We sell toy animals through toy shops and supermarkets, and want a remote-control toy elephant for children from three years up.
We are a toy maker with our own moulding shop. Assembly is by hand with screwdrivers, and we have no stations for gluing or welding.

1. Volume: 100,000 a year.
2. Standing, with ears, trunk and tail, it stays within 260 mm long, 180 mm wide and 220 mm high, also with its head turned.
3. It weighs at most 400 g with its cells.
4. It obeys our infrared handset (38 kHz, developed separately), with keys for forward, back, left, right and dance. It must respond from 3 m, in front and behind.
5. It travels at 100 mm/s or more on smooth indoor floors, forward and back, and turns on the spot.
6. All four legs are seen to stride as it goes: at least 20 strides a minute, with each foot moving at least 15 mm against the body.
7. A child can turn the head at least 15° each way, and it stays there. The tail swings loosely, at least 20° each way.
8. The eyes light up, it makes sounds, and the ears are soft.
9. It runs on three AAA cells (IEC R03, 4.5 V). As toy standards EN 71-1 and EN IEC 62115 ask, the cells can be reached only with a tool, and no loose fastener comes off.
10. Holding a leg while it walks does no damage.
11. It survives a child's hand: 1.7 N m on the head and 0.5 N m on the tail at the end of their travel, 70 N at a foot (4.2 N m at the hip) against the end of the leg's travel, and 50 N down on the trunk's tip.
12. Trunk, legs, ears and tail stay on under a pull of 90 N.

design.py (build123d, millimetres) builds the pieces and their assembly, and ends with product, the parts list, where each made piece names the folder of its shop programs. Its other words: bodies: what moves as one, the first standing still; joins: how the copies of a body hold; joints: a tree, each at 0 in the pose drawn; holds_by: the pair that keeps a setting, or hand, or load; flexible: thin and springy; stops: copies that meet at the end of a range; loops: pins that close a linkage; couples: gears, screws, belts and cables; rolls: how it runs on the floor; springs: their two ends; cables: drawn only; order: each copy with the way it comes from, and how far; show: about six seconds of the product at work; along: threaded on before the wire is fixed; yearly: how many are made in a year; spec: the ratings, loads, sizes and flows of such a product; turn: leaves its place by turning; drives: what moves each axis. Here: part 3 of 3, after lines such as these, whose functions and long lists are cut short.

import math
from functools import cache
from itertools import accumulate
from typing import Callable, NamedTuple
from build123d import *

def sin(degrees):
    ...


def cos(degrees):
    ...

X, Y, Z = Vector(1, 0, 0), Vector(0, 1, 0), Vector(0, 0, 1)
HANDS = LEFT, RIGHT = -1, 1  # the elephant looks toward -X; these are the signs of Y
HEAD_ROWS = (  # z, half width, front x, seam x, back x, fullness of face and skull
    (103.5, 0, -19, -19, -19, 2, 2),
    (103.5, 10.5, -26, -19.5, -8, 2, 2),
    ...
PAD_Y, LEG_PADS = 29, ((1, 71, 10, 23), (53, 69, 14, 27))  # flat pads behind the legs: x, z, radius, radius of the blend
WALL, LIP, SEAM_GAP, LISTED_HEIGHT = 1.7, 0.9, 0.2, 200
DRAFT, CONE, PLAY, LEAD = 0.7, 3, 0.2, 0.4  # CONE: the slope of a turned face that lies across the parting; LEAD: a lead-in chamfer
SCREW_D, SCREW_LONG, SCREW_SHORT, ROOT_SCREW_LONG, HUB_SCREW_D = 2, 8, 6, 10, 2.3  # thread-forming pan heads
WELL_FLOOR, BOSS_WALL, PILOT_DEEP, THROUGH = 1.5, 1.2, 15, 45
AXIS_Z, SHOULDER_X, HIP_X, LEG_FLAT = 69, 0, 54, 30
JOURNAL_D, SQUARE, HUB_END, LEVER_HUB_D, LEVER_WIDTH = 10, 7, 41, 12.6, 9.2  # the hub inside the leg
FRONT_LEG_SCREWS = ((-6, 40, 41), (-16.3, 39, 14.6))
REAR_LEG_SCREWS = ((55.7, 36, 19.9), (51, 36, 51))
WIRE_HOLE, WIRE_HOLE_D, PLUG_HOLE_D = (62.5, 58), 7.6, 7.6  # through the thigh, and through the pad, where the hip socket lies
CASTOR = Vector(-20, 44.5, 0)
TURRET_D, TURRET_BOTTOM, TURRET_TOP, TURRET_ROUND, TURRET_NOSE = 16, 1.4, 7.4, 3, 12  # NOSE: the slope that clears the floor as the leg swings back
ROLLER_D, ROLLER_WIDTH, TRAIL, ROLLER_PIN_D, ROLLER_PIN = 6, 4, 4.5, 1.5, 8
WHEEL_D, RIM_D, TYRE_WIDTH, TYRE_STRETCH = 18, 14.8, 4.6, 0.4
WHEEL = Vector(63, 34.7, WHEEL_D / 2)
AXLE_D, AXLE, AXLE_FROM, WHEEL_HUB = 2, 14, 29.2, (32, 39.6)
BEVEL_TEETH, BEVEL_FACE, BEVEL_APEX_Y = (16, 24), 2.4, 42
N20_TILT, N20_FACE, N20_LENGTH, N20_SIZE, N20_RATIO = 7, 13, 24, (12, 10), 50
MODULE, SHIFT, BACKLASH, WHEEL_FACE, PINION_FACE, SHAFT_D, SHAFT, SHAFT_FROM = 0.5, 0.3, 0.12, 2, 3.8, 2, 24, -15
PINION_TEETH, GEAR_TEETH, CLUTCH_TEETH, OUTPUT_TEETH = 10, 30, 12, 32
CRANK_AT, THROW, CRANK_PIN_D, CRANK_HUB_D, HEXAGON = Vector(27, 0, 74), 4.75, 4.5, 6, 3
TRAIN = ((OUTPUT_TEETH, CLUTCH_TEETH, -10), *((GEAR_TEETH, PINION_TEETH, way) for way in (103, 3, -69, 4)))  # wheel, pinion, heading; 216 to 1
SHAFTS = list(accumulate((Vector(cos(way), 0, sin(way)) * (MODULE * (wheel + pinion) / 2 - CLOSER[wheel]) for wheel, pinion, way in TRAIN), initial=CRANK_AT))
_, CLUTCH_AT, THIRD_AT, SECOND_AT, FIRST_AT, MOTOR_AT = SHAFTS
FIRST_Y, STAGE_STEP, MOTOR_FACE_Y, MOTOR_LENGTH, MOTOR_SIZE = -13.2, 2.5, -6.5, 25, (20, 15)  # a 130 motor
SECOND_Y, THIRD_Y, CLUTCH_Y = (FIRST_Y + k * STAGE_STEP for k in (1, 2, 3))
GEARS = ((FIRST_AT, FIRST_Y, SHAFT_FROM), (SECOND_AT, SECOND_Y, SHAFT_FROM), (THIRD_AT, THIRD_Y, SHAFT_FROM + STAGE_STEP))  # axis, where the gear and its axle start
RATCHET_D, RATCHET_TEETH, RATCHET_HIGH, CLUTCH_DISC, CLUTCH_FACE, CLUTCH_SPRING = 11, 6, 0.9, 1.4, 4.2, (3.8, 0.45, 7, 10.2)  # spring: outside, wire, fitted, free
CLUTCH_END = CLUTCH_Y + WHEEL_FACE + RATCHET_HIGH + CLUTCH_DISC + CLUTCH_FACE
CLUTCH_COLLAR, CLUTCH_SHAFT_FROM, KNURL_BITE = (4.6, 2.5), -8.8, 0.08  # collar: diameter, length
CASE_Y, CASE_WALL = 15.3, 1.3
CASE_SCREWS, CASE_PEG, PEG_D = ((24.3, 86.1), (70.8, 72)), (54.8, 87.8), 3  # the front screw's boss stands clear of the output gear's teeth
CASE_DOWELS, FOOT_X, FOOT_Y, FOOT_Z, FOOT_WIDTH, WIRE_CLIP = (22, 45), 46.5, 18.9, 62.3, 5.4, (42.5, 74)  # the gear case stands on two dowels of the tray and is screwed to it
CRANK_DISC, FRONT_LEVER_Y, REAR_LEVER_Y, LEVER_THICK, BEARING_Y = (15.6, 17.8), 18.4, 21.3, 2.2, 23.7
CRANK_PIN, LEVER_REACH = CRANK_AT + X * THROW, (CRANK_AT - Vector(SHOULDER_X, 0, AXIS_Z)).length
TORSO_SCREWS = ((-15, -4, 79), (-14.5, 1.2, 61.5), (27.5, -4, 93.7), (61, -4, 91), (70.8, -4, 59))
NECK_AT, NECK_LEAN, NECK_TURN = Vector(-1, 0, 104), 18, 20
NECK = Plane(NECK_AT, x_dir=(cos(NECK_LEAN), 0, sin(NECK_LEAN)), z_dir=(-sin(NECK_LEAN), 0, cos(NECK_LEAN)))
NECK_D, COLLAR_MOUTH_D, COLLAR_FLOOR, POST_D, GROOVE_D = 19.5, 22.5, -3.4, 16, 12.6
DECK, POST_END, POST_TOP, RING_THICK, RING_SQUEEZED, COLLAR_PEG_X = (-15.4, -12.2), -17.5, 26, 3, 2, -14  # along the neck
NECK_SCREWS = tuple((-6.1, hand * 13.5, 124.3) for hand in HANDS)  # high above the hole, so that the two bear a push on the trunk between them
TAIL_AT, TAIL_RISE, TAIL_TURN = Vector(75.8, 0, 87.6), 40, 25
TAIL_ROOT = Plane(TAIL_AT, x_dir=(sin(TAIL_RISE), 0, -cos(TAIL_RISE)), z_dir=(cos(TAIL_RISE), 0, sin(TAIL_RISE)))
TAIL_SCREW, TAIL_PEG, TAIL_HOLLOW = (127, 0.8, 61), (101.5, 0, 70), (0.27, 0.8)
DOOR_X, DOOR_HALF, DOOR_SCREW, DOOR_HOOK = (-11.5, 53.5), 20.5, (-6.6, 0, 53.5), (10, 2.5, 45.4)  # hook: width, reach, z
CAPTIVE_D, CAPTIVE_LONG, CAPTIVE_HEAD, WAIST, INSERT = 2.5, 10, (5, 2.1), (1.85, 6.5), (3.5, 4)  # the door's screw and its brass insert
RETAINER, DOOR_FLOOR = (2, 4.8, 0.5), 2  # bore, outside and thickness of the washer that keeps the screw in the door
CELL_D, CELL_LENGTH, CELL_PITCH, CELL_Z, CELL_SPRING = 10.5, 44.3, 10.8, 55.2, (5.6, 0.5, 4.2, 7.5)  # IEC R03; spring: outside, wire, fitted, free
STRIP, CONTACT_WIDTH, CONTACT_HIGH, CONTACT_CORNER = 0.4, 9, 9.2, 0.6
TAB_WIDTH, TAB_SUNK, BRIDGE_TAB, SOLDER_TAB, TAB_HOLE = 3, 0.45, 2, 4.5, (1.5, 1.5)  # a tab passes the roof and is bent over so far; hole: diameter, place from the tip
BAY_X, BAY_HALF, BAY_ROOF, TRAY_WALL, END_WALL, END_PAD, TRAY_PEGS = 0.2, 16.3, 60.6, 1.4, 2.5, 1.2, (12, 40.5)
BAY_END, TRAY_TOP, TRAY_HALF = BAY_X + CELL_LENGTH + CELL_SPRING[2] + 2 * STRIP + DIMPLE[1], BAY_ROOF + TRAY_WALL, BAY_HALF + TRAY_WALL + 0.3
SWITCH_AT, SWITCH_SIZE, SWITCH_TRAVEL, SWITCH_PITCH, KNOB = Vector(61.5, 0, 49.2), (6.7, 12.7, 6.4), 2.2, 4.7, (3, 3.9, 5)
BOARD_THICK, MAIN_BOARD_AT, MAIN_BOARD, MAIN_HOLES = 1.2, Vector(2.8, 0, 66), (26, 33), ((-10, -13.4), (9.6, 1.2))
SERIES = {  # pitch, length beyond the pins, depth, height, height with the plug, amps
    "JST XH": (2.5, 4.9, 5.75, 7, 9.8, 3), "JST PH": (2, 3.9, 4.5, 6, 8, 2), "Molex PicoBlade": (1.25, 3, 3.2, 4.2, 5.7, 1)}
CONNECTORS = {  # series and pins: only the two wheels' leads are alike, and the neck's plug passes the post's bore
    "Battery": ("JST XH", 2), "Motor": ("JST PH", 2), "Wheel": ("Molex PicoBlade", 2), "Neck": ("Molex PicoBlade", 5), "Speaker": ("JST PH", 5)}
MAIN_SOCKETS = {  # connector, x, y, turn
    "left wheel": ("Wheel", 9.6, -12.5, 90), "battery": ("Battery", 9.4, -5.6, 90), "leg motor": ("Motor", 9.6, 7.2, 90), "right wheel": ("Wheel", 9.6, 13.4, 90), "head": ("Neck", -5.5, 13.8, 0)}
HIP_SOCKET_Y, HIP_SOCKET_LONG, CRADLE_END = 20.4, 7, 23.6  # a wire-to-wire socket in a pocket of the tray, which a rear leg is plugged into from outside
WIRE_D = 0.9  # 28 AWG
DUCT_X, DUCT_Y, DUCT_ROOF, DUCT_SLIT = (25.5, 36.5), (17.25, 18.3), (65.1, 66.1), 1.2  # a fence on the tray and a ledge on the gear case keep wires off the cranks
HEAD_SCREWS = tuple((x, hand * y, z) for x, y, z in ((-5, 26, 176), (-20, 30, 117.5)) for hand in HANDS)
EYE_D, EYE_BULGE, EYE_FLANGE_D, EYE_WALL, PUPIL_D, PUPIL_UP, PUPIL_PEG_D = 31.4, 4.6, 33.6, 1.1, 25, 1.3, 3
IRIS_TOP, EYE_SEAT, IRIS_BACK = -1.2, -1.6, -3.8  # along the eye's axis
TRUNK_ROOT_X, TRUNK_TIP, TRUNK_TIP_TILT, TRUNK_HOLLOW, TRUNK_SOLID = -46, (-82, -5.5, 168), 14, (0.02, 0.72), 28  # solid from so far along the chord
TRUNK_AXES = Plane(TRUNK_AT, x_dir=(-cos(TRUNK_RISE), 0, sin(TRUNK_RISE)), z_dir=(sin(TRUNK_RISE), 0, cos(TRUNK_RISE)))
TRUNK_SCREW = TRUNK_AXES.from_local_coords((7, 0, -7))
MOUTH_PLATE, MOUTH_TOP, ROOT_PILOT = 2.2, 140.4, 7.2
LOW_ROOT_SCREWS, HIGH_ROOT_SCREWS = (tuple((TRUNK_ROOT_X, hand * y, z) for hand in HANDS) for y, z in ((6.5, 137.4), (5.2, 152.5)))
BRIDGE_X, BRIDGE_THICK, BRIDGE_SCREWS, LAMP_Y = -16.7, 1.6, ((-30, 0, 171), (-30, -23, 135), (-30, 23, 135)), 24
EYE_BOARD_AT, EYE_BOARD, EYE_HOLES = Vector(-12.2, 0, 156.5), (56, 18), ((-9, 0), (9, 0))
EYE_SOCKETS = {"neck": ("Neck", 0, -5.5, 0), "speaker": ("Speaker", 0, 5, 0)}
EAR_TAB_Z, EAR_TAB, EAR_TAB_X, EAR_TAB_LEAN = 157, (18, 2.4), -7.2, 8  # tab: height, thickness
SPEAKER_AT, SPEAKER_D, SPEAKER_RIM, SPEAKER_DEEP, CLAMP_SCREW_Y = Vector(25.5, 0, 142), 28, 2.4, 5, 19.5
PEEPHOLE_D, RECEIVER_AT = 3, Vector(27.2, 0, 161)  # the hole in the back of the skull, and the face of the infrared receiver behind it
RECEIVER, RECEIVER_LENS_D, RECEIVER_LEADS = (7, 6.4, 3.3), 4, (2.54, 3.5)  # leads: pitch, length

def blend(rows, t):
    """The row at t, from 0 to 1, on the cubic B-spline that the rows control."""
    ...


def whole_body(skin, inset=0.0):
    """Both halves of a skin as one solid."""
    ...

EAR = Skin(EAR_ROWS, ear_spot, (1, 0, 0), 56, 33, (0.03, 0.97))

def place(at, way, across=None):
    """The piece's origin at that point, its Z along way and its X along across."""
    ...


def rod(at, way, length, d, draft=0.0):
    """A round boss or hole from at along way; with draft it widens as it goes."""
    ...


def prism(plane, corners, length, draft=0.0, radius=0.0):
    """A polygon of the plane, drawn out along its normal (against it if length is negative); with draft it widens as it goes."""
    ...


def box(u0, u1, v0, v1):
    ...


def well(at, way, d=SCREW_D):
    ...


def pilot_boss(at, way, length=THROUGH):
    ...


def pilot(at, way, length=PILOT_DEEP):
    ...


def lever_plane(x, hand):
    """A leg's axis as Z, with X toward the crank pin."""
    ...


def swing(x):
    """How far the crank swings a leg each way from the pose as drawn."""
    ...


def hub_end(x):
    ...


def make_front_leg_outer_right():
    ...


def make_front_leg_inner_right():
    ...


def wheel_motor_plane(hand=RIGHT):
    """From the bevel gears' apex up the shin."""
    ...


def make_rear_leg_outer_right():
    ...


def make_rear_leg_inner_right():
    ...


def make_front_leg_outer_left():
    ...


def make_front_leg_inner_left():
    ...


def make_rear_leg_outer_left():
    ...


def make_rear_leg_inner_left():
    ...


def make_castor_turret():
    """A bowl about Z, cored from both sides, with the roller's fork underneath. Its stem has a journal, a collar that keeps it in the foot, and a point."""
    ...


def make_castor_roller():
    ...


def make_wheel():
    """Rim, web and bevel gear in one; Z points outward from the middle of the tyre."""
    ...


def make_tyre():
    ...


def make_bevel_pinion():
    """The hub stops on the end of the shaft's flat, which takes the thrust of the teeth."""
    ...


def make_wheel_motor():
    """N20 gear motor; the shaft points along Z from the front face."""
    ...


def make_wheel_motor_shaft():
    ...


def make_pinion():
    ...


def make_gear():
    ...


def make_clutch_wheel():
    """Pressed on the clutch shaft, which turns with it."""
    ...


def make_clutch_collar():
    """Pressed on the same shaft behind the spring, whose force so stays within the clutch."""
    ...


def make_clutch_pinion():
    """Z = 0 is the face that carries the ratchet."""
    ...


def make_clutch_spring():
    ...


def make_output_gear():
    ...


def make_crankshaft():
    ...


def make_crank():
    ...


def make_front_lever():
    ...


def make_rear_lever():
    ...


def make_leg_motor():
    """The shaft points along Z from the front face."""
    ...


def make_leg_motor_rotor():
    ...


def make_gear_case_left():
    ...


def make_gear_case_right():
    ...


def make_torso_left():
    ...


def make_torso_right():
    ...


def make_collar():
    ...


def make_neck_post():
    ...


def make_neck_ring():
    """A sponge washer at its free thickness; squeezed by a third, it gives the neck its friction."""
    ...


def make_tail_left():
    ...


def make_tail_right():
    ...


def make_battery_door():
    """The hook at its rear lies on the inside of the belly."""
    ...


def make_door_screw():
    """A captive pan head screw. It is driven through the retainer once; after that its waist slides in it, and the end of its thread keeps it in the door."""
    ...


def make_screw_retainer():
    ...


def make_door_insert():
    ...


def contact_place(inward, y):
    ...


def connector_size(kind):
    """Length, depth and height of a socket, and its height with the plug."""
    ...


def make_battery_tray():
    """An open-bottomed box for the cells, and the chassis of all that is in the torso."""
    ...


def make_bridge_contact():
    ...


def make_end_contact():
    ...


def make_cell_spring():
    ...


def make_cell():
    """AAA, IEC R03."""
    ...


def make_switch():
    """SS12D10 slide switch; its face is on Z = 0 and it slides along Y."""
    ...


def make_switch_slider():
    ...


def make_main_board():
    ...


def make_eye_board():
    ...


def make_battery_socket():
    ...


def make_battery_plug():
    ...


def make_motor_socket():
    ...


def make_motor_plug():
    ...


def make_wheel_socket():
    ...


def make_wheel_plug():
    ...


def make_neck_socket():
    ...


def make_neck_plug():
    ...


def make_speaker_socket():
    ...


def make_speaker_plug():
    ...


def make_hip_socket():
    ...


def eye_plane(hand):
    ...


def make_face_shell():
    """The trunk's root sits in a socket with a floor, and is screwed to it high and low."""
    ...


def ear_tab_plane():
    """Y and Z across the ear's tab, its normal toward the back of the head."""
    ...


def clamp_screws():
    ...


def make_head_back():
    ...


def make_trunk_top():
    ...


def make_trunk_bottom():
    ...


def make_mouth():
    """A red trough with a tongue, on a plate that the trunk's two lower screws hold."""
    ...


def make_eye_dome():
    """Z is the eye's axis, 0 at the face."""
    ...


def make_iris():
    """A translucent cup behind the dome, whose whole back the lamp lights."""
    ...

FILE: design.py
def make_pupil():
    """A smoked cap on a peg, dyed to pass infrared to the receiver behind it; Z = 0 is its rim."""
    rim, high = PUPIL_D / 2, 3.9
    with BuildPart() as part:
        with BuildSketch(Plane.XZ):
            with BuildLine():
                RadiusArc((0, high), (rim, 0.9), 28)
                Polyline((rim, 0.9), (rim, 0), (rim - 1.2, 0))
                RadiusArc((rim - 1.2, 0), (PUPIL_PEG_D / 2, high - 1.3), -27)
                Polyline((PUPIL_PEG_D / 2, high - 1.3), (PUPIL_PEG_D / 2, -1.6), (PUPIL_PEG_D / 2 - 0.3, -2), (0, -2), (0, high))
            make_face()
        revolve(axis=Axis.Z)
    return part.part


def reflector(hand, inset, flare):
    """The iris's flange as it is seen along X, from the back of the bridge forward."""
    eye, long = eye_plane(hand).offset(IRIS_BACK), 30
    back = Plane((BRIDGE_X + BRIDGE_THICK, eye.origin.Y, eye.origin.Z), x_dir=eye.z_dir.cross(X), z_dir=-X)
    radii = (EYE_FLANGE_D / 2 - PLAY, (EYE_FLANGE_D / 2 - PLAY) * -eye.z_dir.X)
    return Solid.make_loft([Wire.make_ellipse(*(r - inset + ahead * sin(flare) for r in radii), back.offset(ahead)) for ahead in (0, long)], True)


def make_eye_bridge():
    """Holds each eye in the face by a reflector as wide as the iris, and carries the board with their lamps and receivers."""
    back, z = BRIDGE_X + BRIDGE_THICK, EYE_BOARD_AT.Z
    with BuildPart() as part:
        with BuildSketch(Plane.YZ.offset(BRIDGE_X)):
            with Locations((0, z)):
                Rectangle(2 * LAMP_Y, 12)
            for _, y, high in BRIDGE_SCREWS:
                with Locations((y, (high + z) / 2)):
                    SlotCenterToCenter(abs(high - z), 9, rotation=90)
        extrude(amount=BRIDGE_THICK)
        for hand in HANDS:
            with BuildPart():
                add(reflector(hand, 0, -0.6))
                add(prism(eye_plane(hand).offset(IRIS_BACK), box(-35, 35, -35, 35), 25), mode=Mode.SUBTRACT)
            add(reflector(hand, BRIDGE_THICK, 0.6), mode=Mode.SUBTRACT)
        for at in BRIDGE_SCREWS:
            add(rod(at, X, BRIDGE_X - at[0], 2.1 * SCREW_D + 2 * BOSS_WALL, DRAFT))
            add(well(at, X), mode=Mode.SUBTRACT)
        for y, _ in EYE_HOLES:
            add(pilot_boss(EYE_BOARD_AT + Y * y, X, EYE_BOARD_AT.X - back))
            add(pilot(EYE_BOARD_AT + Y * y, X, 8), mode=Mode.SUBTRACT)
    return part.part


def ear_band(rise, outer, inner):
    """A strip of the tab's plane that follows the side of the head, from inner to outer beyond it."""
    def side(v):
        return min((blend(HEAD_ROWS, k / 400) for k in range(401)), key=lambda row: abs(row[0] - EAR_TAB_Z - v))[1]

    edge = [(side(v), v) for v in (rise * k / 2 for k in (-2, -1, 0, 1, 2))]
    return [(y + outer, v) for y, v in edge] + [(y + inner, v) for y, v in edge[::-1]]


@cache
def make_ear_right():
    high, thick = EAR_TAB
    rows = [blend(HEAD_ROWS, k / 30) for k in range(6, 28)]
    with BuildPart() as part:
        add(whole_body(EAR))
        with BuildSketch(Plane.YZ.offset(-30)):
            with BuildLine():
                edge = Spline(*((row[1] + 0.15, row[0]) for row in rows))
                Polyline(edge @ 1, (0, rows[-1][0]), (0, rows[0][0]), edge @ 0)
            make_face()
        extrude(amount=40, mode=Mode.SUBTRACT)
        add(prism(ear_tab_plane(), ear_band(high / 2 - 0.1, 1.2, -4), thick - 0.05))
        add(prism(ear_tab_plane().offset(-1.5), ear_band(high / 2 + 3, -2.6, -5.6), thick + 3))
    return part.part


def make_ear_left():
    return mirror(make_ear_right(), Plane.XZ)


def make_speaker():
    """The cone faces +Z from Z = 0."""
    with BuildPart() as part:
        with BuildSketch(Plane.XZ):
            Polygon((0, -SPEAKER_DEEP), (6.5, -SPEAKER_DEEP), (6.5, -SPEAKER_RIM - 0.6), (SPEAKER_D / 2, -SPEAKER_RIM), (SPEAKER_D / 2, 0), (SPEAKER_D / 2 - 1.5, 0), (5, -1.6), (0, -0.8), align=None)
        revolve(axis=Axis.Z)
        with Locations((-3, -10, -3), (3, -10, -3)):
            Box(2, 2, 1)
    return part.part


def make_speaker_clamp():
    """A bar across the speaker's magnet, with a finger that holds the rear receiver in its nest."""
    rise, reach = RECEIVER_AT.Z - SPEAKER_AT.Z, RECEIVER_AT.X - RECEIVER[2] - SPEAKER_AT.X + SPEAKER_DEEP
    with BuildPart() as part:
        with BuildSketch():
            SlotCenterToCenter(2 * CLAMP_SCREW_Y, 7)
            with Locations((0, -rise / 2)):
                SlotCenterToCenter(rise, 5, rotation=90)
            with Locations((-CLAMP_SCREW_Y, 0), (CLAMP_SCREW_Y, 0)):
                Circle((SCREW_D + 0.3) / 2, mode=Mode.SUBTRACT)
        extrude(amount=WELL_FLOOR)
        add(prism(Plane.XY.offset(-reach), box(-0.6, 0.6, -rise - 1.8, -rise + 1.8), reach, DRAFT))
    return part.part


def make_rear_receiver():
    """VS1838B; the lens looks along Z from the face at Z = 0. From +Y its leads are output, ground and supply."""
    (wide, _, deep), (pitch, long) = RECEIVER, RECEIVER_LEADS
    with BuildPart() as part:
        Sphere(RECEIVER_LENS_D / 2, arc_size1=0, align=None)
        Box(*RECEIVER, align=(Align.CENTER, Align.CENTER, Align.MAX))
        with Locations(*((-(wide + long) / 2, k * pitch, -deep / 2) for k in (-1, 0, 1))):
            Box(long, 0.5, 0.4)
    return part.part


# Standard parts

def tapping_screw(d, length):
    """Pan head with a cross recess, on Z = 0."""
    with BuildPart() as part:
        with BuildSketch(Plane.XZ):
            Polygon((0, -length), (0.1 * d, -length), (d / 2, 0.8 * d - length), (d / 2, 0), (0.95 * d, 0), (0.95 * d, 0.48 * d), (0.65 * d, 0.83 * d), (0, 0.83 * d), align=None)
        revolve(axis=Axis.Z)
        with Locations((0, 0, 0.83 * d)):
            Box(d, 0.2 * d, 0.8 * d, mode=Mode.SUBTRACT)
            Box(0.2 * d, d, 0.8 * d, mode=Mode.SUBTRACT)
    return part.part


def make_screw():
    return tapping_screw(SCREW_D, SCREW_LONG)


def make_short_screw():
    return tapping_screw(SCREW_D, SCREW_SHORT)


def make_long_screw():
    return tapping_screw(SCREW_D, ROOT_SCREW_LONG)


def make_hub_screw():
    return tapping_screw(HUB_SCREW_D, SCREW_LONG)


def dowel(d, length):
    with BuildPart() as part:
        Cylinder(d / 2, length, align=(Align.CENTER, Align.CENTER, Align.MIN))
        chamfer(part.edges().filter_by(GeomType.CIRCLE), d / 10)
    return part.part


def make_clutch_shaft():
    return dowel(SHAFT_D, SHAFT)


def make_axle():
    return dowel(AXLE_D, AXLE)


def make_roller_pin():
    return dowel(ROLLER_PIN_D, ROLLER_PIN)


# Where the pieces go

def sided(point, hand):
    x, y, z = point
    return Vector(x, hand * y, z)


def gear_headings():
    """Where the first tooth on each shaft points, from the crankshaft to the motor, so that every pair is in mesh."""
    headings = [0]
    for wheel, pinion, way in TRAIN:
        headings.append(way + 180 - (180 - (way - headings[-1]) * wheel) / pinion)
    return headings


def on_shaft(k, y, hand=RIGHT):
    heading = gear_headings()[k]
    return place(SHAFTS[k] + Y * y, Y * hand, (cos(heading), 0, sin(heading)))


def wheel_place(hand):
    heading = N20_TILT + 180 / BEVEL_TEETH[1]
    return place(sided(WHEEL, hand), Y * hand, (sin(heading), 0, cos(heading)))


def shin_place(hand, height):
    plane = wheel_motor_plane(hand).offset(height)
    return place(plane.origin, -plane.z_dir, plane.x_dir)


def roller_at(hand):
    return sided(CASTOR, hand) + Vector(TRAIL, 0, ROLLER_D / 2)


def cell_place(k, along):
    """Along the k-th cell from the contact at its minus end; the middle cell lies the other way round."""
    way = -1 if k == 0 else 1
    return place(((BAY_X if way > 0 else BAY_END) + way * (STRIP + along), k * CELL_PITCH, CELL_Z), X * way)


AXLES = [*(place((WHEEL.X, hand * AXLE_FROM, WHEEL.Z), Y * hand) for hand in HANDS), *(place(at + Y * start, Y) for at, _, start in GEARS)]
MAIN_PLANE, EYE_PLANE = Plane(MAIN_BOARD_AT), Plane(EYE_BOARD_AT, x_dir=Y, z_dir=X)
SOCKETS = {name: (kind, plane.location * Pos(x, y, BOARD_THICK) * Rot(0, 0, turn))
           for plane, sockets in ((MAIN_PLANE, MAIN_SOCKETS), (EYE_PLANE, EYE_SOCKETS)) for name, (kind, x, y, turn) in sockets.items()}
HIP_SOCKETS = {f"{side} hip": ("Hip", place((WIRE_HOLE[0], hand * HIP_SOCKET_Y, WIRE_HOLE[1]), Y * hand, X)) for side, hand in (("left", LEFT), ("right", RIGHT))}
PLUGS = {**SOCKETS, **{name: ("Wheel", at * Pos(0, 0, HIP_SOCKET_LONG - connector_size("Wheel")[2])) for name, (_, at) in HIP_SOCKETS.items()}}


def seats(points, way, under=WELL_FLOOR):
    """Screws whose heads lie toward way, beyond what is under them."""
    return [place(Vector(at) + way * under, way) for at in points]


LEGS = {f"{end} {side} leg": (x, hand) for end, x in (("front", SHOULDER_X), ("rear", HIP_X)) for side, hand in (("left", LEFT), ("right", RIGHT))}

LONG_SCREWS = {
    **{leg: seats([sided(at, hand) for at in (FRONT_LEG_SCREWS if x == SHOULDER_X else REAR_LEG_SCREWS)], -Y * hand) for leg, (x, hand) in LEGS.items()},
    "gear case": seats([(x, 0, z) for x, z in CASE_SCREWS], Y),
    "torso": seats(TORSO_SCREWS, Y),
    "trunk": seats([TRUNK_SCREW], -TRUNK_AXES.z_dir),
    "trunk root": seats(HIGH_ROOT_SCREWS, X, WALL),
    "eye bridge": seats(BRIDGE_SCREWS, X),
    "neck": seats(NECK_SCREWS, -X),
    "head": seats(HEAD_SCREWS, X)}
SHORT_SCREWS = {
    "gear case feet": seats([(FOOT_X, hand * FOOT_Y, FOOT_Z) for hand in HANDS], Z),
    "main board": seats([MAIN_BOARD_AT + Vector(x, y) for x, y in MAIN_HOLES], Z, BOARD_THICK),
    "eye board": seats([EYE_PLANE.from_local_coords(at) for at in EYE_HOLES], X, BOARD_THICK),
    "speaker": seats(clamp_screws(), -X),
    "tail": seats([TAIL_SCREW], Y)}


def screws(*uses):
    """The names of the screws that serve there."""
    return [f"{kind}-{k}" for kind, table in (("Screw", LONG_SCREWS), ("Short screw", SHORT_SCREWS))
            for k, use in enumerate((use for use, places in table.items() for _ in places), 1) if use in uses]


def connectors(part, *uses):
    """The names of those sockets or plugs."""
    table = PLUGS if part == "plug" else {**SOCKETS, **HIP_SOCKETS}
    return [f"{table[use][0]} {part}-{[other for other in table if table[other][0] == table[use][0]].index(use) + 1}" for use in uses]


def of_kind(table, kind):
    return [at for other, at in table.values() if other == kind]


def copies(name, count):
    return [f"{name}-{k}" for k in range(1, count + 1)]


# Wiring. A stop is a body, a point and the way that the wire runs there.

def pole(use, k):
    """Where the k-th wire leaves a plug."""
    kind, at = PLUGS[use]
    plane, (series, pins) = Plane(at), CONNECTORS[kind]
    return plane.from_local_coords((SERIES[series][0] * (k + 0.5 - pins / 2), 0, connector_size(kind)[3])), plane.z_dir


def into_plug(body, use, k):
    at, way = pole(use, k)
    return body, at, -way


def wire(colour, *stops):
    return {"d": WIRE_D, "finish": f"{colour} plastic", "through": [[body, list(Vector(at)), list(Vector(way).normalized())] for body, at, way in stops]}


def duct(hand, lane, layer, use, k):
    """Forward in the duct beside the gear case, up behind the main board and over into a plug. Wires lie in two lanes, layer on layer."""
    y, z, x = hand * (CASE_Y + 0.5 + lane * WIRE_D), TRAY_TOP + 0.55 + layer * WIRE_D, MAIN_BOARD_AT.X + MAIN_BOARD[0] / 2 + 1.7 + layer * WIRE_D
    end = pole(use, k)[0]
    riser, crest = Vector(x + 0.6, y + hand * 0.7, end.Z + 0.6), Vector(x - 2.3, y - hand * 0.4, end.Z + 3.7)
    return [("torso", (DUCT_X[1], y, z), -X), ("torso", (DUCT_X[0] - 1, y, z), -X), ("torso", (x, y, 69.5), Z), ("torso", riser, Z),
            ("torso", crest, (-1, -hand * 0.6, 0)), into_plug("torso", use, k)]


def leg_wire(side, hand, k):
    """From a wheel motor round the thigh, where enough of it lies to plug it in with the leg held off, and into the hip's plug."""
    leg, shin, (end, _) = f"rear {side} leg", wheel_motor_plane(hand), pole(f"{side} hip", k)
    outer, turn, inner = (hand * (y + k * WIRE_D) for y in (45.6, 41.8, 38))
    return wire(("red", "black")[k], (leg, shin.from_local_coords((7 * k - 3.5, 0, N20_FACE + N20_LENGTH + 1.6)), shin.z_dir - X * k / 2),
                (leg, (end.X - 4, outer, end.Z + k), -X), (leg, (48, outer, end.Z + k), -X), (leg, (44, turn, end.Z + k), -Y * hand), (leg, (48, inner, end.Z + k), X),
                (leg, (end.X - 4, inner, end.Z), X), (leg, (end.X, hand * 34, end.Z), -Y * hand), into_plug("torso", f"{side} hip", k))


def hip_wire(side, hand, k):
    """From the back of a hip socket up past the end of the bay and over the gear case's foot."""
    end, y = pole(f"{side} hip", k)[0], hand * (CASE_Y + 0.5 + (1 - k) * WIRE_D)
    return wire(("red", "black")[k], ("torso", (end.X, hand * HIP_SOCKET_Y, end.Z), -Y * hand), ("torso", (58.3, y, end.Z + 0.8), (-1, hand * 0.1, 0.5)), ("torso", (53, y, 62.9), (-1, 0, 0.65)),
                ("torso", (FOOT_X, y, 65.8), -X), *duct(hand, 1 - k, 0, f"{side} wheel", k))


def leg_motor_wire(k):
    """Over the rear lever's hub, and down through the clip on the gear case."""
    tag, (x, z), y = MOTOR_AT + Vector(5.6, MOTOR_FACE_Y + MOTOR_LENGTH + 2, 9.2 * k - 4.6), WIRE_CLIP, CASE_Y + 0.5 + k * WIRE_D
    return wire(("red", "black")[k], ("torso", tag, (0, 0.6, 1)), ("torso", (61, 22.6 - k, 82), (-1, 0, 0.3)), ("torso", (50, 20.8 - k * 0.6, 83.4 - k), (-1, -0.4, -0.2)),
                ("torso", (x, y, z + 2), -Z), ("torso", (x, y, z - 4), -Z), *duct(RIGHT, k, 1, "leg motor", k))


def switch_pin(y):
    return "torso", SWITCH_AT + Vector(-0.4, y, SWITCH_SIZE[2] + 2.4)


def battery_wires():
    tab, reach, y = TRAY_TOP - TAB_SUNK, SOLDER_TAB - 0.8, -CASE_Y - 0.5
    return [wire("red", ("torso", (BAY_END + reach, CELL_PITCH, tab - WIRE_D / 2), (0, -1, -0.7)), ("torso", (55, 6.6, 58.8), (0.5, -1, -0.3)), (*switch_pin(SWITCH_PITCH), (1, 0.2, 0))),
            wire("red", (*switch_pin(0), (-1, -0.3, 0)), ("torso", (56.1, -6, 58), (-0.1, -1, 0)), ("torso", (55.4, -15, 59.5), (-0.2, -1, 0.4)), ("torso", (51.5, -18.9, 63.6), (-1, 0, 0.8)),
                 ("torso", (FOOT_X, y - 1.4, 66.8), (-1, 0.2, 0)), *duct(LEFT, 0, 1, "battery", 0)),
            wire("black", ("torso", (BAY_X - reach, -CELL_PITCH, tab + STRIP + WIRE_D / 2), (-0.6, 1, 0)), ("torso", (-8.3, -7, 63.2), (-1, 0.2, 0.2)), ("torso", (-11.4, -6.5, 67.5), Z),
                 ("torso", (-5, -5.5, 76), (1, 0.1, 0.5)), ("torso", (8.5, -4.4, 80.5), X), into_plug("torso", "battery", 1))]


def neck_wire(k, colour):
    """Up the post, and in a loop to the right, which lets the face be held off while the head is closed."""
    def in_neck(body, height):
        return body, NECK.from_local_coords((1 + cos(72 * k), sin(72 * k), height)), NECK.z_dir

    start, end = pole("head", k)[0], pole("neck", k)[0]
    return wire(colour, ("torso", start, Z), ("torso", (start.X / 2 + 3, 7, 78), (0.5, -1, 0.2)), in_neck("torso", POST_END - 0.5), in_neck("head", POST_TOP),
                ("head", (-3, 12, 137 + k), (0.5, 1, 0.1)), ("head", (8, 24, 145 + k), (0.6, 0, 1)), ("head", (8, 8 + end.Y, end.Z), (-0.6, -1, 0)), into_plug("head", "neck", k))


def head_loop(k):
    """From the speaker's plug in a loop to the left, long enough to be plugged in while the head is open."""
    at, way = pole("speaker", k)
    return [("head", at, way), ("head", (4 + at.Y / 2, -10, 170), (0, -1, 0.5)), ("head", (3 + k, -25, 163), -Z), ("head", (6 + k, -19, 150), (0.4, 1, -0.3))]


def speaker_wire(k):
    return wire(("red", "black")[k], *head_loop(k), ("head", (12, 6 * k - 6, 136), (0.6, 0.5, -0.7)), ("head", SPEAKER_AT + Vector(-3.5, 6 * k - 3, -10), X))


def receiver_wire(k, colour):
    """The speaker's plug carries the rear receiver's three wires too, in the order of its leads."""
    pitch, long = RECEIVER_LEADS
    lead = RECEIVER_AT + Vector(-RECEIVER[2] / 2, -RECEIVER[0] / 2 - long, (1 - k) * pitch)
    return wire(colour, *head_loop(k + 2), ("head", (lead.X - 4.5, lead.Y - 4.5, lead.Z), (1, 0, 0.2)), ("head", lead, Y))


if __name__ == "__main__":
    screw, short_screw, hub_screw, gear, crank = make_screw(), make_short_screw(), make_hub_screw(), make_gear(), make_crank()
    front_lever, rear_lever, turret, roller, roller_pin = make_front_lever(), make_rear_lever(), make_castor_turret(), make_castor_roller(), make_roller_pin()
    wheel, tyre, axle, bevel_pinion, wheel_motor, wheel_motor_shaft = make_wheel(), make_tyre(), make_axle(), make_bevel_pinion(), make_wheel_motor(), make_wheel_motor_shaft()
    cell, cell_spring, bridge_contact, end_contact = make_cell(), make_cell_spring(), make_bridge_contact(), make_end_contact()
    eye_dome, iris, pupil, long_screw, hip_socket = make_eye_dome(), make_iris(), make_pupil(), make_long_screw(), make_hip_socket()
    wheel_socket, wheel_plug, neck_socket, neck_plug = make_wheel_socket(), make_wheel_plug(), make_neck_socket(), make_neck_plug()
    assembly = Compound(children=[
        Location() * make_torso_left(),  # Torso left-1
        Location() * make_torso_right(),  # Torso right-1
        Location() * make_collar(),  # Collar-1
        Location() * make_battery_door(),  # Battery door-1
        seats([DOOR_SCREW], -Z, DOOR_FLOOR)[0] * make_door_screw(),  # Door screw-1
        Location(DOOR_SCREW) * make_screw_retainer(),  # Screw retainer-1
        Location() * make_battery_tray(),  # Battery tray-1
        Location((DOOR_SCREW[0], 0, TRAY_TOP)) * make_door_insert(),  # Door insert-1
        *[contact_place(inward, inward * CELL_PITCH / 2) * bridge_contact for inward in (1, -1)],  # Bridge contact
        *[contact_place(inward, -inward * CELL_PITCH) * end_contact for inward in (1, -1)],  # End contact
        *[cell_place(k, 0) * cell_spring for k in (-1, 0, 1)],  # Cell spring
        *[cell_place(k, CELL_SPRING[2]) * cell for k in (-1, 0, 1)],  # Cell
        Location(SWITCH_AT) * make_switch(),  # Switch-1
        Location(SWITCH_AT + Y * SWITCH_TRAVEL / 2) * make_switch_slider(),  # Switch slider-1
        MAIN_PLANE.location * make_main_board(),  # Main board-1
        EYE_PLANE.location * make_eye_board(),  # Eye board-1
        SOCKETS["battery"][1] * make_battery_socket(),  # Battery socket-1
        PLUGS["battery"][1] * make_battery_plug(),  # Battery plug-1
        SOCKETS["leg motor"][1] * make_motor_socket(),  # Motor socket-1
        PLUGS["leg motor"][1] * make_motor_plug(),  # Motor plug-1
        SOCKETS["speaker"][1] * make_speaker_socket(),  # Speaker socket-1
        PLUGS["speaker"][1] * make_speaker_plug(),  # Speaker plug-1
        *[at * neck_socket for at in of_kind(SOCKETS, "Neck")],  # Neck socket
        *[at * neck_plug for at in of_kind(PLUGS, "Neck")],  # Neck plug
        *[at * wheel_socket for at in of_kind(SOCKETS, "Wheel")],  # Wheel socket
        *[at * hip_socket for at in of_kind(HIP_SOCKETS, "Hip")],  # Hip socket
        *[at * wheel_plug for at in of_kind(PLUGS, "Wheel")],  # Wheel plug
        Location() * make_gear_case_left(),  # Gear case left-1
        Location() * make_gear_case_right(),  # Gear case right-1
        place(CLUTCH_AT + Y * CLUTCH_SHAFT_FROM, Y) * make_clutch_shaft(),  # Clutch shaft-1
        place(MOTOR_AT + Y * MOTOR_FACE_Y, -Y, X) * make_leg_motor(),  # Leg motor-1
        place(MOTOR_AT + Y * MOTOR_FACE_Y, -Y, X) * make_leg_motor_rotor(),  # Leg motor rotor-1
        on_shaft(5, FIRST_Y - 0.6) * make_pinion(),  # Pinion-1
        on_shaft(4, FIRST_Y) * gear,  # Gear-1
        on_shaft(3, SECOND_Y) * gear,  # Gear-2
        on_shaft(2, THIRD_Y) * gear,  # Gear-3
        on_shaft(1, CLUTCH_Y) * make_clutch_wheel(),  # Clutch wheel-1
        on_shaft(1, CLUTCH_Y + WHEEL_FACE + RATCHET_HIGH) * make_clutch_pinion(),  # Clutch pinion-1
        on_shaft(1, CLUTCH_END) * make_clutch_spring(),  # Clutch spring-1
        on_shaft(1, CLUTCH_END + CLUTCH_SPRING[2]) * make_clutch_collar(),  # Clutch collar-1
        on_shaft(0, 0) * make_output_gear(),  # Output gear-1
        on_shaft(0, 0) * make_crankshaft(),  # Crankshaft-1
        *[on_shaft(0, 0, hand) * crank for hand in HANDS],  # Crank
        *[lever_plane(SHOULDER_X, hand).location * front_lever for hand in HANDS],  # Front lever
        *[lever_plane(HIP_X, hand).location * rear_lever for hand in HANDS],  # Rear lever
        Location() * make_front_leg_inner_left(),  # Front leg inner left-1
        Location() * make_front_leg_outer_left(),  # Front leg outer left-1
        Location() * make_front_leg_inner_right(),  # Front leg inner right-1
        Location() * make_front_leg_outer_right(),  # Front leg outer right-1
        Location() * make_rear_leg_inner_left(),  # Rear leg inner left-1
        Location() * make_rear_leg_outer_left(),  # Rear leg outer left-1
        Location() * make_rear_leg_inner_right(),  # Rear leg inner right-1
        Location() * make_rear_leg_outer_right(),  # Rear leg outer right-1
        *[Location(sided(CASTOR, hand)) * turret for hand in HANDS],  # Castor turret
        *[place(roller_at(hand), Y) * roller for hand in HANDS],  # Castor roller
        *[place(roller_at(hand) - Y * ROLLER_PIN / 2, Y) * roller_pin for hand in HANDS],  # Roller pin
        *[wheel_place(hand) * wheel for hand in HANDS],  # Wheel
        *[wheel_place(hand) * tyre for hand in HANDS],  # Tyre
        *[at * axle for at in AXLES],  # Axle
        *[shin_place(hand, 0) * bevel_pinion for hand in HANDS],  # Bevel pinion
        *[shin_place(hand, N20_FACE) * wheel_motor for hand in HANDS],  # Wheel motor
        *[shin_place(hand, N20_FACE) * wheel_motor_shaft for hand in HANDS],  # Wheel motor shaft
        Location() * make_tail_left(),  # Tail left-1
        Location() * make_tail_right(),  # Tail right-1
        Location() * make_neck_post(),  # Neck post-1
        NECK.offset(COLLAR_FLOOR + RING_SQUEEZED / 2).location * make_neck_ring(),  # Neck ring-1
        Location() * make_face_shell(),  # Face shell-1
        Location() * make_head_back(),  # Head back-1
        Location() * make_trunk_top(),  # Trunk top-1
        Location() * make_trunk_bottom(),  # Trunk bottom-1
        Location() * make_mouth(),  # Mouth-1
        *[eye_plane(hand).location * eye_dome for hand in HANDS],  # Eye dome
        *[eye_plane(hand).location * iris for hand in HANDS],  # Iris
        *[eye_plane(hand).location * Pos(0, PUPIL_UP, IRIS_TOP) * pupil for hand in HANDS],  # Pupil
        Location() * make_eye_bridge(),  # Eye bridge-1
        Location() * make_ear_left(),  # Ear left-1
        Location() * make_ear_right(),  # Ear right-1
        place(SPEAKER_AT, X, Y) * make_speaker(),  # Speaker-1
        place(SPEAKER_AT - X * SPEAKER_DEEP, -X, Y) * make_speaker_clamp(),  # Speaker clamp-1
        place(RECEIVER_AT, X, Y) * make_rear_receiver(),  # Rear receiver-1
        *[at * screw for places in LONG_SCREWS.values() for at in places],  # Screw
        *[at * short_screw for places in SHORT_SCREWS.values() for at in places],  # Short screw
        *[at * long_screw for at in seats(LOW_ROOT_SCREWS, X, WALL + MOUTH_PLATE)],  # Long screw
        *[seats([sided(hub_end(x), hand)], Y * hand)[0] * hub_screw for x, hand in LEGS.values()],  # Hub screw
    ])

BLUE, SOFT_BLUE, IVORY = "#a9d5e1 plastic", "#a5e0ec plastic", "#eeeae0 plastic"
SIDES = (("left", LEFT, 1), ("right", RIGHT, 2))  # name, sign of Y, number of the copy
CRANK_SPEED, WHEEL_SPEED, WALK_SECONDS = 180, 720, 4  # degrees a second
HEAD_PARTS = ("trunk", "trunk root", "eye bridge", "eye board", "speaker", "neck", "head")


def made(material, finish, *names, **more):
    return {name: {"folder": name.lower().replace(" ", "_"), "material": material, "finish": finish, **more} for name in names}


def unit(name, finish, **parts):
    return {part.replace("_", " "): {"bought": name, "finish": finish, "grams": grams} for part, grams in parts.items()}


def connector(kind, what):
    series, pins = CONNECTORS[kind]
    return {"bought": f"{series} {what}, {pins}-pin, {SERIES[series][-1]} A", "finish": "white plastic", "material": "PA6", "grams": round(0.03 * pins * SERIES[series][0], 2)}


def hinge(name, on, moves, at, axis=Y, **more):
    return {"name": name, "type": "hinge", "on": on, "moves": moves, "at": list(Vector(at)), "axis": list(axis), **more}


def put(names, way=None, travel=40):
    return {"put": [names] if isinstance(names, str) else names, **({"from": list(way), "travel": travel} if way else {})}


def leg_steps(side, hand, n):
    out, shin = Y * hand, wheel_motor_plane(hand).z_dir
    return [
        {"group": f"{side} castor", "steps": [put(f"Castor turret-{n}"), put(f"Castor roller-{n}", -Z, 10), put(f"Roller pin-{n}", Y, 15)]},
        {"group": f"front {side} leg", "steps": [put(f"Front leg outer {side}-1"), put(f"@{side} castor", -out), put(f"Front leg inner {side}-1", -out), put(screws(f"front {side} leg"), -out)]},
        {"group": f"{side} wheel", "steps": [put(f"Wheel-{n}"), put(f"Tyre-{n}", -out, 10)]},
        {"group": f"{side} wheel motor", "steps": [put([f"Wheel motor-{n}", f"Wheel motor shaft-{n}"]), put(f"Bevel pinion-{n}", -shin, 15)]},
        {"group": f"rear {side} leg", "steps": [put(f"Rear leg outer {side}-1"), put(f"Axle-{n}", -out), put(f"@{side} wheel motor", -out), put(f"@{side} wheel", -out),
                                                put(f"Rear leg inner {side}-1", -out), put(screws(f"rear {side} leg"), -out)]}]


def eye_steps(side, hand, n):
    return {"group": f"{side} eye", "steps": [put(f"Iris-{n}"), put(f"Pupil-{n}", eye_plane(hand).z_dir, 10), put(f"Eye dome-{n}", eye_plane(hand).z_dir, 10)]}


product = {
    "name": "Remote-control toy elephant",  # its controller, the handset, is a separate unit and is left out
    "yearly": 100000,
    "pieces": {
        **made("ABS", BLUE, "Torso left", "Torso right", "Collar", "Battery door", "Neck post", "Face shell", "Head back", "Trunk top", "Trunk bottom", "Tail left", "Tail right",
               *(f"{end} leg {shell} {side}" for end in ("Front", "Rear") for shell in ("inner", "outer") for side in ("left", "right"))),
        **made("TPE", SOFT_BLUE, "Ear left", "Ear right"),
        **made("ABS", "#6e1420 plastic", "Mouth"),
        **made("PC", "clear", "Eye dome"),
        **made("PC", "#8f92c4 plastic", "Iris"),
        **made("PC", "#16171c plastic", "Pupil"),
        **made("ABS", IVORY, "Battery tray", "Eye bridge", "Speaker clamp", "Gear case left", "Gear case right"),
        **made("acetal (POM)", IVORY, "Castor turret", "Castor roller", "Wheel", "Bevel pinion", "Pinion", "Gear", "Clutch wheel", "Clutch pinion", "Clutch collar", "Output gear", "Crank", "Front lever", "Rear lever"),
        **made("TPE", "black rubber", "Tyre"),
        **made("foam", "black rubber", "Neck ring"),
        **made("brass C360", "brass", "Crankshaft"),
        **made("spring steel", "steel", "Clutch spring"),
        **made("spring steel", "nickel", "Cell spring"),
        **made("brass C260", "nickel", "Bridge contact", "End contact", set=True),
        **made("FR4", "green plastic", "Main board", "Eye board"),
        **unit("DC motor 130 with knurled shaft, 4.5 V, 1.1 A stalled", "zinc steel", Leg_motor=16.3, Leg_motor_rotor=0.7),  # the knurl isn't drawn
        **unit(f"N20 gear motor {N20_RATIO}:1, 4.5 V, 200 rpm, 0.3 A stalled", "steel", Wheel_motor=9, Wheel_motor_shaft=1),
        **unit("slide switch SS12D10, 2 A", "black plastic", Switch=1.1, Switch_slider=0.2),
        **unit("speaker 28 mm, 8 ohm 0.5 W", "black plastic", Speaker=5),
        **unit("infrared receiver VS1838B, 38 kHz, 3 to 5 V", "black plastic", Rear_receiver=0.4),
        **{f"{kind} {part}": connector(kind, what) for kind in CONNECTORS for part, what in (("socket", "header"), ("plug", "housing"))},
        "Hip socket": connector("Wheel", "wire-to-wire housing"),
        "Cell": {"bought": "CELL AAA", "grams": 11.5},
        **unit(f"toy axle {SHAFT_D} x {SHAFT}, steel, knurled under wheel and collar", "steel", Clutch_shaft=0.59),  # the knurls aren't drawn
        "Axle": {"bought": f"ISO2338 {AXLE_D}x{AXLE}"},
        **unit(f"toy axle {ROLLER_PIN_D} x {ROLLER_PIN}, steel, knurled at one end", "steel", Roller_pin=0.11),  # the knurl isn't drawn
        "Screw": {"bought": f"TAPPING {SCREW_D}x{SCREW_LONG}", "finish": "blackened steel"},
        "Short screw": {"bought": f"TAPPING {SCREW_D}x{SCREW_SHORT}", "finish": "blackened steel"},
        "Long screw": {"bought": f"TAPPING {SCREW_D}x{ROOT_SCREW_LONG}", "finish": "blackened steel"},
        "Door screw": {"bought": f"captive pan head screw M{CAPTIVE_D} x {CAPTIVE_LONG}, waisted", "finish": "zinc steel", "material": "mild steel S235", "grams": 0.5,
                       "threads": [{"male": True, "d": CAPTIVE_D, "pitch": 0.45, "from": [0, 0, -WAIST[1]], "to": [0, 0, -CAPTIVE_LONG]}]},
        "Screw retainer": {"bought": f"nylon retaining washer for M{CAPTIVE_D} screws", "finish": "white plastic", "material": "PA6", "grams": 0.01, "flexible": True},
        "Door insert": {"bought": f"INSERT M{CAPTIVE_D}x{INSERT[1]}"},
        "Hub screw": {"bought": f"TAPPING {HUB_SCREW_D}x{SCREW_LONG}", "finish": "blackened steel"}},
    "bodies": {
        "torso": ["Torso left-1", "Torso right-1"],
        "motor rotor": ["Leg motor rotor-1", "Pinion-1"],
        "first gear": ["Gear-1"],
        "second gear": ["Gear-2"],
        "third gear": ["Gear-3"],
        "clutch": ["Clutch shaft-1", "Clutch wheel-1", "Clutch pinion-1", "Clutch spring-1", "Clutch collar-1"],  # one body until a leg is held: then the pinion lifts 0.85 against its spring and slips
        "crank": ["Output gear-1", "Crankshaft-1", "Crank-1", "Crank-2"],
        **{f"front {side} leg": [f"Front lever-{n}", f"Front leg inner {side}-1", f"Front leg outer {side}-1", f"Hub screw-{n}", *screws(f"front {side} leg")] for side, _, n in SIDES},
        **{f"rear {side} leg": [f"Rear lever-{n}", f"Rear leg inner {side}-1", f"Rear leg outer {side}-1", f"Hub screw-{n + 2}", f"Axle-{n}", f"Wheel motor-{n}", *screws(f"rear {side} leg")] for side, _, n in SIDES},
        **{f"{side} castor": [f"Castor turret-{n}", f"Roller pin-{n}"] for side, _, n in SIDES},
        **{f"{side} roller": [f"Castor roller-{n}"] for side, _, n in SIDES},
        **{f"{side} wheel": [f"Wheel-{n}", f"Tyre-{n}"] for side, _, n in SIDES},
        **{f"{side} pinion": [f"Wheel motor shaft-{n}", f"Bevel pinion-{n}"] for side, _, n in SIDES},
        "head": ["Neck post-1", "Neck ring-1", "Face shell-1", "Head back-1", "Trunk top-1", "Trunk bottom-1", "Mouth-1", *copies("Eye dome", 2), *copies("Iris", 2), *copies("Pupil", 2),
                 "Eye bridge-1", "Eye board-1", "Ear left-1", "Ear right-1", "Speaker-1", "Speaker clamp-1", "Rear receiver-1", *screws(*HEAD_PARTS), *copies("Long screw", 2),
                 *connectors("socket", *EYE_SOCKETS), *connectors("plug", *EYE_SOCKETS)],
        "tail": ["Tail left-1", "Tail right-1", *screws("tail")],
        "slider": ["Switch slider-1"]},
    "joins": [
        ["Pinion-1", "Leg motor rotor-1", "press"], ["Output gear-1", "Crankshaft-1", "press"], ["Clutch wheel-1", "Clutch shaft-1", "press"], ["Clutch collar-1", "Clutch shaft-1", "press"],
        ["Screw retainer-1", "Battery door-1", "press"], *([part, "Battery tray-1", "press"] for part in ("Door insert-1", "Switch-1", *copies("Hip socket", 2))),
        *([f"{a}-{n}", f"{b}-{n}", "press"] for n in (1, 2) for a, b in (("Roller pin", "Castor turret"), ("Tyre", "Wheel"), ("Bevel pinion", "Wheel motor shaft"))),
        *([crank, "Crankshaft-1", "press"] for crank in copies("Crank", 2)),
        *([plate, "Battery tray-1", "stake"] for plate in copies("Bridge contact", 2) + copies("End contact", 2)),
        ["Cell spring-1", "End contact-1", "solder"], ["Cell spring-2", "Bridge contact-2", "solder"], ["Cell spring-3", "Bridge contact-1", "solder"],
        *([*connectors("socket", use), "Main board-1" if use in MAIN_SOCKETS else "Eye board-1", "solder"] for use in SOCKETS),
        *([*connectors("plug", use), *connectors("socket", use), "press"] for use in PLUGS)],
    "joints": [
        hinge("crank", "torso", "crank", CRANK_AT),
        hinge("clutch", "torso", "clutch", CLUTCH_AT),
        hinge("third gear", "torso", "third gear", THIRD_AT),
        hinge("second gear", "torso", "second gear", SECOND_AT),
        hinge("first gear", "torso", "first gear", FIRST_AT),
        hinge("motor rotor", "torso", "motor rotor", MOTOR_AT),
        *(hinge(f"{side} {joint}", "torso", f"{end} {side} leg", (x, hand * PAD_Y, AXIS_Z), range=swing(x)) for joint, end, x in (("shoulder", "front", SHOULDER_X), ("hip", "rear", HIP_X)) for side, hand, _ in SIDES),
        *(hinge(f"{side} wheel", f"rear {side} leg", f"{side} wheel", sided(WHEEL, hand)) for side, hand, _ in SIDES),
        *(hinge(f"{side} pinion", f"rear {side} leg", f"{side} pinion", shin_place(hand, N20_FACE).position, wheel_motor_plane(hand).z_dir) for side, hand, _ in SIDES),
        *(hinge(f"{side} castor", f"front {side} leg", f"{side} castor", sided(CASTOR, hand) + Z * TURRET_TOP, Z) for side, hand, _ in SIDES),
        *(hinge(f"{side} roller", f"{side} castor", f"{side} roller", roller_at(hand)) for side, hand, _ in SIDES),
        hinge("neck", "torso", "head", NECK_AT, NECK.z_dir, range=[-NECK_TURN, NECK_TURN], holds_by=["Neck ring-1", "Collar-1"]),
        hinge("tail", "torso", "tail", TAIL_AT, TAIL_ROOT.z_dir, range=[-TAIL_TURN, TAIL_TURN], holds_by="hand"),  # it hangs, and wags as the toy moves
        {"name": "switch", "type": "slide", "on": "torso", "moves": "slider", "at": list(SWITCH_AT), "axis": list(Y), "range": [-SWITCH_TRAVEL, 0], "holds_by": ["Switch slider-1", "Switch-1"]}],
    "stops": [
        *({"joint": f"{side} {joint}", "at": end, "between": [f"{leg} leg inner {side}-1", f"Torso {side}-1"]}
          for joint, leg, x in (("shoulder", "Front", SHOULDER_X), ("hip", "Rear", HIP_X)) for side, _, _ in SIDES for end in swing(x)),
        *({"joint": "neck", "at": -hand * NECK_TURN, "between": ["Neck post-1", f"Torso {side}-1"]} for side, hand, _ in SIDES),
        *({"joint": "tail", "at": -hand * TAIL_TURN, "between": [f"Tail {side}-1", f"Torso {side}-1"]} for side, hand, _ in SIDES),
        *({"joint": "switch", "at": end, "between": ["Switch slider-1", "Switch-1"]} for end in (-SWITCH_TRAVEL, 0))],
    "loops": [
        {"between": [leg, "crank"], "type": "slot", "at": list(CRANK_PIN + Y * hand * ((FRONT_LEVER_Y if x == SHOULDER_X else REAR_LEVER_Y) + LEVER_THICK / 2)), "axis": list(Y), "along": list(lever_plane(x, hand).x_dir)}
        for leg, (x, hand) in LEGS.items()],
    "couples": [
        {"follows": "clutch", "drive": "crank", "ratio": -OUTPUT_TEETH / CLUTCH_TEETH, "between": ["Clutch pinion-1", "Output gear-1"]},
        {"follows": "third gear", "drive": "clutch", "ratio": -GEAR_TEETH / PINION_TEETH, "between": ["Gear-3", "Clutch wheel-1"]},
        {"follows": "second gear", "drive": "third gear", "ratio": -GEAR_TEETH / PINION_TEETH, "between": ["Gear-2", "Gear-3"]},
        {"follows": "first gear", "drive": "second gear", "ratio": -GEAR_TEETH / PINION_TEETH, "between": ["Gear-1", "Gear-2"]},
        {"follows": "motor rotor", "drive": "first gear", "ratio": -GEAR_TEETH / PINION_TEETH, "between": ["Pinion-1", "Gear-1"]},
        *({"follows": f"{side} pinion", "drive": f"{side} wheel", "ratio": hand * BEVEL_TEETH[1] / BEVEL_TEETH[0], "between": [f"Bevel pinion-{n}", f"Wheel-{n}"]} for side, hand, n in SIDES)],
    "rolls": {"along": [-1, 0, 0], "wheels": [[f"{side} {joint}", f"{piece}-{n}"] for joint, piece in (("wheel", "Tyre"), ("roller", "Castor roller")) for side, _, n in SIDES]},
    "springs": [{"copy": "Clutch spring-1", "from": ["clutch", list(CLUTCH_AT + Y * CLUTCH_END)], "to": ["clutch", list(CLUTCH_AT + Y * (CLUTCH_END + CLUTCH_SPRING[2]))]}],
    "drives": [
        {"joint": "crank", "by": ["Leg motor-1", "Leg motor rotor-1"], "rated": 0.08, "peak": 0.12, "speed": CRANK_SPEED},  # the peak is where the clutch slips
        *({"joint": f"{side} wheel", "by": [f"Wheel motor-{n}", f"Wheel motor shaft-{n}"], "rated": 0.0085, "peak": 0.034, "speed": WHEEL_SPEED} for side, _, n in SIDES)],
    # One rail: 4.5 V from three AAA cells, 0.4 A walking and 1.7 A with every motor stalled, through the slide switch, then a resettable fuse (0.75 A) and a polarity MOSFET on the main board.
    # A 5.6 V zener diode takes what the wheel motors generate when the toy is pushed.
    # Leg motor (1.1 A): bridge U4, a DRV8837 (1.8 A), two wires along the right of the gear case.
    # Wheel motors (0.3 A each): bridges U2 and U3, of the same kind, two wires to a socket in each hip and two up each rear leg.
    # Head: five wires through the neck (4.5 V, ground, infrared receivers, eye lamps, sound) from the ATtiny1614 to the eye board, which has a receiver behind each eye.
    # Speaker (0.3 A) from transistor Q1 of the eye board, and rear receiver: five wires on one plug. The slide switch cuts all drives.
    "cables": [
        *battery_wires(), *map(leg_motor_wire, (0, 1)), *(lead(side, hand, k) for lead in (hip_wire, leg_wire) for side, hand, _ in SIDES for k in (0, 1)),
        *(neck_wire(k, colour) for k, colour in enumerate(("red", "black", "yellow", "blue", "white"))), *map(speaker_wire, (0, 1)),
        *(receiver_wire(k, colour) for k, colour in enumerate(("yellow", "blue", "orange")))],
    # Every lead has its plug before it is fitted. The chassis is wired and tried as a unit, its leads pushed through the slits of their ducts;
    # the head is plugged in while the torso is open, and the rear legs from outside when it is shut.
    "order": [
        *(step for side in SIDES for step in leg_steps(*side)),
        {"group": "leg motor", "steps": [put(["Leg motor-1", "Leg motor rotor-1"]), put("Pinion-1", -Y, 10)]},
        {"group": "crankshaft", "steps": [put("Crankshaft-1"), put("Output gear-1", Y, 25)]},

        {"group": "clutch", "steps": [put("Clutch shaft-1"), put("Clutch wheel-1", -Y, 10), *(put(f"Clutch {part}-1", Y, 25) for part in ("pinion", "spring", "collar"))]},
        {"group": "gearbox", "steps": [
            put("Gear case left-1"), put(["Axle-3", "Axle-4", "Axle-5"], Y),
            *(put(name, Y) for name in (*copies("Gear", 3), "@clutch", "@crankshaft", "@leg motor", "Gear case right-1")),
            put(screws("gear case"), Y), put("Crank-1", -Y, 15), put("Crank-2", Y, 15)]},
        {"group": "main board", "steps": [put("Main board-1"), put(connectors("socket", *MAIN_SOCKETS), Z, 10)]},
        {"group": "chassis", "steps": [
            put("Battery tray-1"), put("Door insert-1", Z, 10), put(copies("Bridge contact", 2) + copies("End contact", 2), -Z, 20), put(copies("Cell spring", 3), -Z, 20),
            put(["Switch-1", "Switch slider-1"], -Z, 15), *(put(f"Hip socket-{n}", Y * hand, 10) for _, hand, n in SIDES),
            put("@main board", Z, 15), put(screws("main board"), Z, 20),
            put("@gearbox", Z, 15), put(screws("gear case feet"), Z, 35), put(connectors("plug", "battery", "leg motor", "left wheel", "right wheel"), Z, 12)]},
        {"group": "door", "steps": [put("Battery door-1"), put("Screw retainer-1", Z, 10)]},
        {"group": "tail", "steps": [put("Tail left-1"), put("Tail right-1", Y, 15), put(screws("tail"), Y, 20)]},
        {"group": "trunk", "steps": [put("Trunk top-1"), put("Trunk bottom-1", -TRUNK_AXES.z_dir, 30), put(screws("trunk"), -TRUNK_AXES.z_dir, 25)]},
        *(eye_steps(*side) for side in SIDES),
        {"group": "eye board", "steps": [put("Eye board-1"), put(connectors("socket", *EYE_SOCKETS), X, 10)]},
        {"group": "face", "steps": [
            put("Face shell-1"), put("@trunk", -X), put("Mouth-1", X, 50), put(screws("trunk root") + copies("Long screw", 2), X, 50),
            *({"put": [f"@{side} eye"], "path": [list(eye_plane(hand).z_dir * -7), [45, 0, 0]]} for side, hand, _ in SIDES),
            put("Eye bridge-1", X), put(screws("eye bridge"), X), put("@eye board", X), put(screws("eye board"), X), put(connectors("plug", *EYE_SOCKETS), X, 15)]},
        {"group": "head", "steps": [
            put("Head back-1"), put(["Speaker-1", "Rear receiver-1"], -X), put("Speaker clamp-1", -X), put(screws("speaker"), -X),
            {"put": ["Neck post-1"], "path": [list(NECK.z_dir * 32), [-50, 0, 0]]}, put(screws("neck"), -X),
            put(["Ear left-1", "Ear right-1"], -X, 30), put("@face", -X, 50), put(screws("head"), X, 50), put("Neck ring-1", -NECK.z_dir, 25), put("Collar-1", -NECK.z_dir, 30)]},
        put("@chassis"),
        *(put(name, -Y, 50) for name in ("Front lever-1", "Rear lever-1", "Torso left-1")),
        put("@tail", Y, 60), put("@head", Y, 90), put(connectors("plug", "head"), Z, 6),
        *(put(name, Y, 50) for name in ("Front lever-2", "Rear lever-2", "Torso right-1")),
        put(screws("torso"), Y, 50),
        *(put(connectors("plug", f"{side} hip"), Y * hand, 10) for side, hand, _ in SIDES),
        *(put(f"@{leg}", Y * hand, 25) for leg, (_, hand) in LEGS.items()),
        *(put([f"Hub screw-{n}", f"Hub screw-{n + 2}"], Y * hand, 30) for _, hand, n in SIDES),
        put(copies("Cell", 3), -Z, 25),
        {"put": ["@door"], "turn": {"at": [DOOR_X[1], 0, DOOR_HOOK[2]], "axis": list(Y), "angle": -14}, "path": [[-4, 0, -1], [0, 0, -20]]},
        put("Door screw-1", -Z, 20)],
    "show": [
        {"light": True, "seconds": 0.4},
        *({"move": {"crank": CRANK_SPEED * (second % 2), "roll": round(math.radians(WHEEL_SPEED * second) * WHEEL_D / 2)}, "seconds": 1, "steady": True} for second in range(1, WALK_SECONDS + 1)),
        {"move": {"neck": NECK_TURN, "tail": TAIL_TURN}, "seconds": 0.5},
        {"move": {"neck": -NECK_TURN, "tail": -TAIL_TURN}, "seconds": 0.8},
        {"move": {"neck": 0, "tail": 0}, "seconds": 0.5}],
    "spec": {"size": [None, None, LISTED_HEIGHT], "volts": 4.5,
             "grams": 310,
             "loads": [  # a hand that turns head, tail or a leg (70 N at the foot) against its stop, the pull that a toy's limbs must bear, and a push on the trunk's tip
                 {"joint": "neck", "newton_metres": 1.7}, {"joint": "tail", "newton_metres": 0.5}, {"joint": "left hip", "newton_metres": 4.2},
                 {"on": "Trunk top-1", "newtons": 50, "way": list(-Z), "at": list(TRUNK_TIP)},
                 {"on": "Trunk bottom-1", "newtons": 90, "way": list(TRUNK_AXES.x_dir)},
                 {"on": "Front leg outer left-1", "newtons": 90, "way": list(-Y), "at": [SHOULDER_X, -HUB_END, AXIS_Z]}]},
}
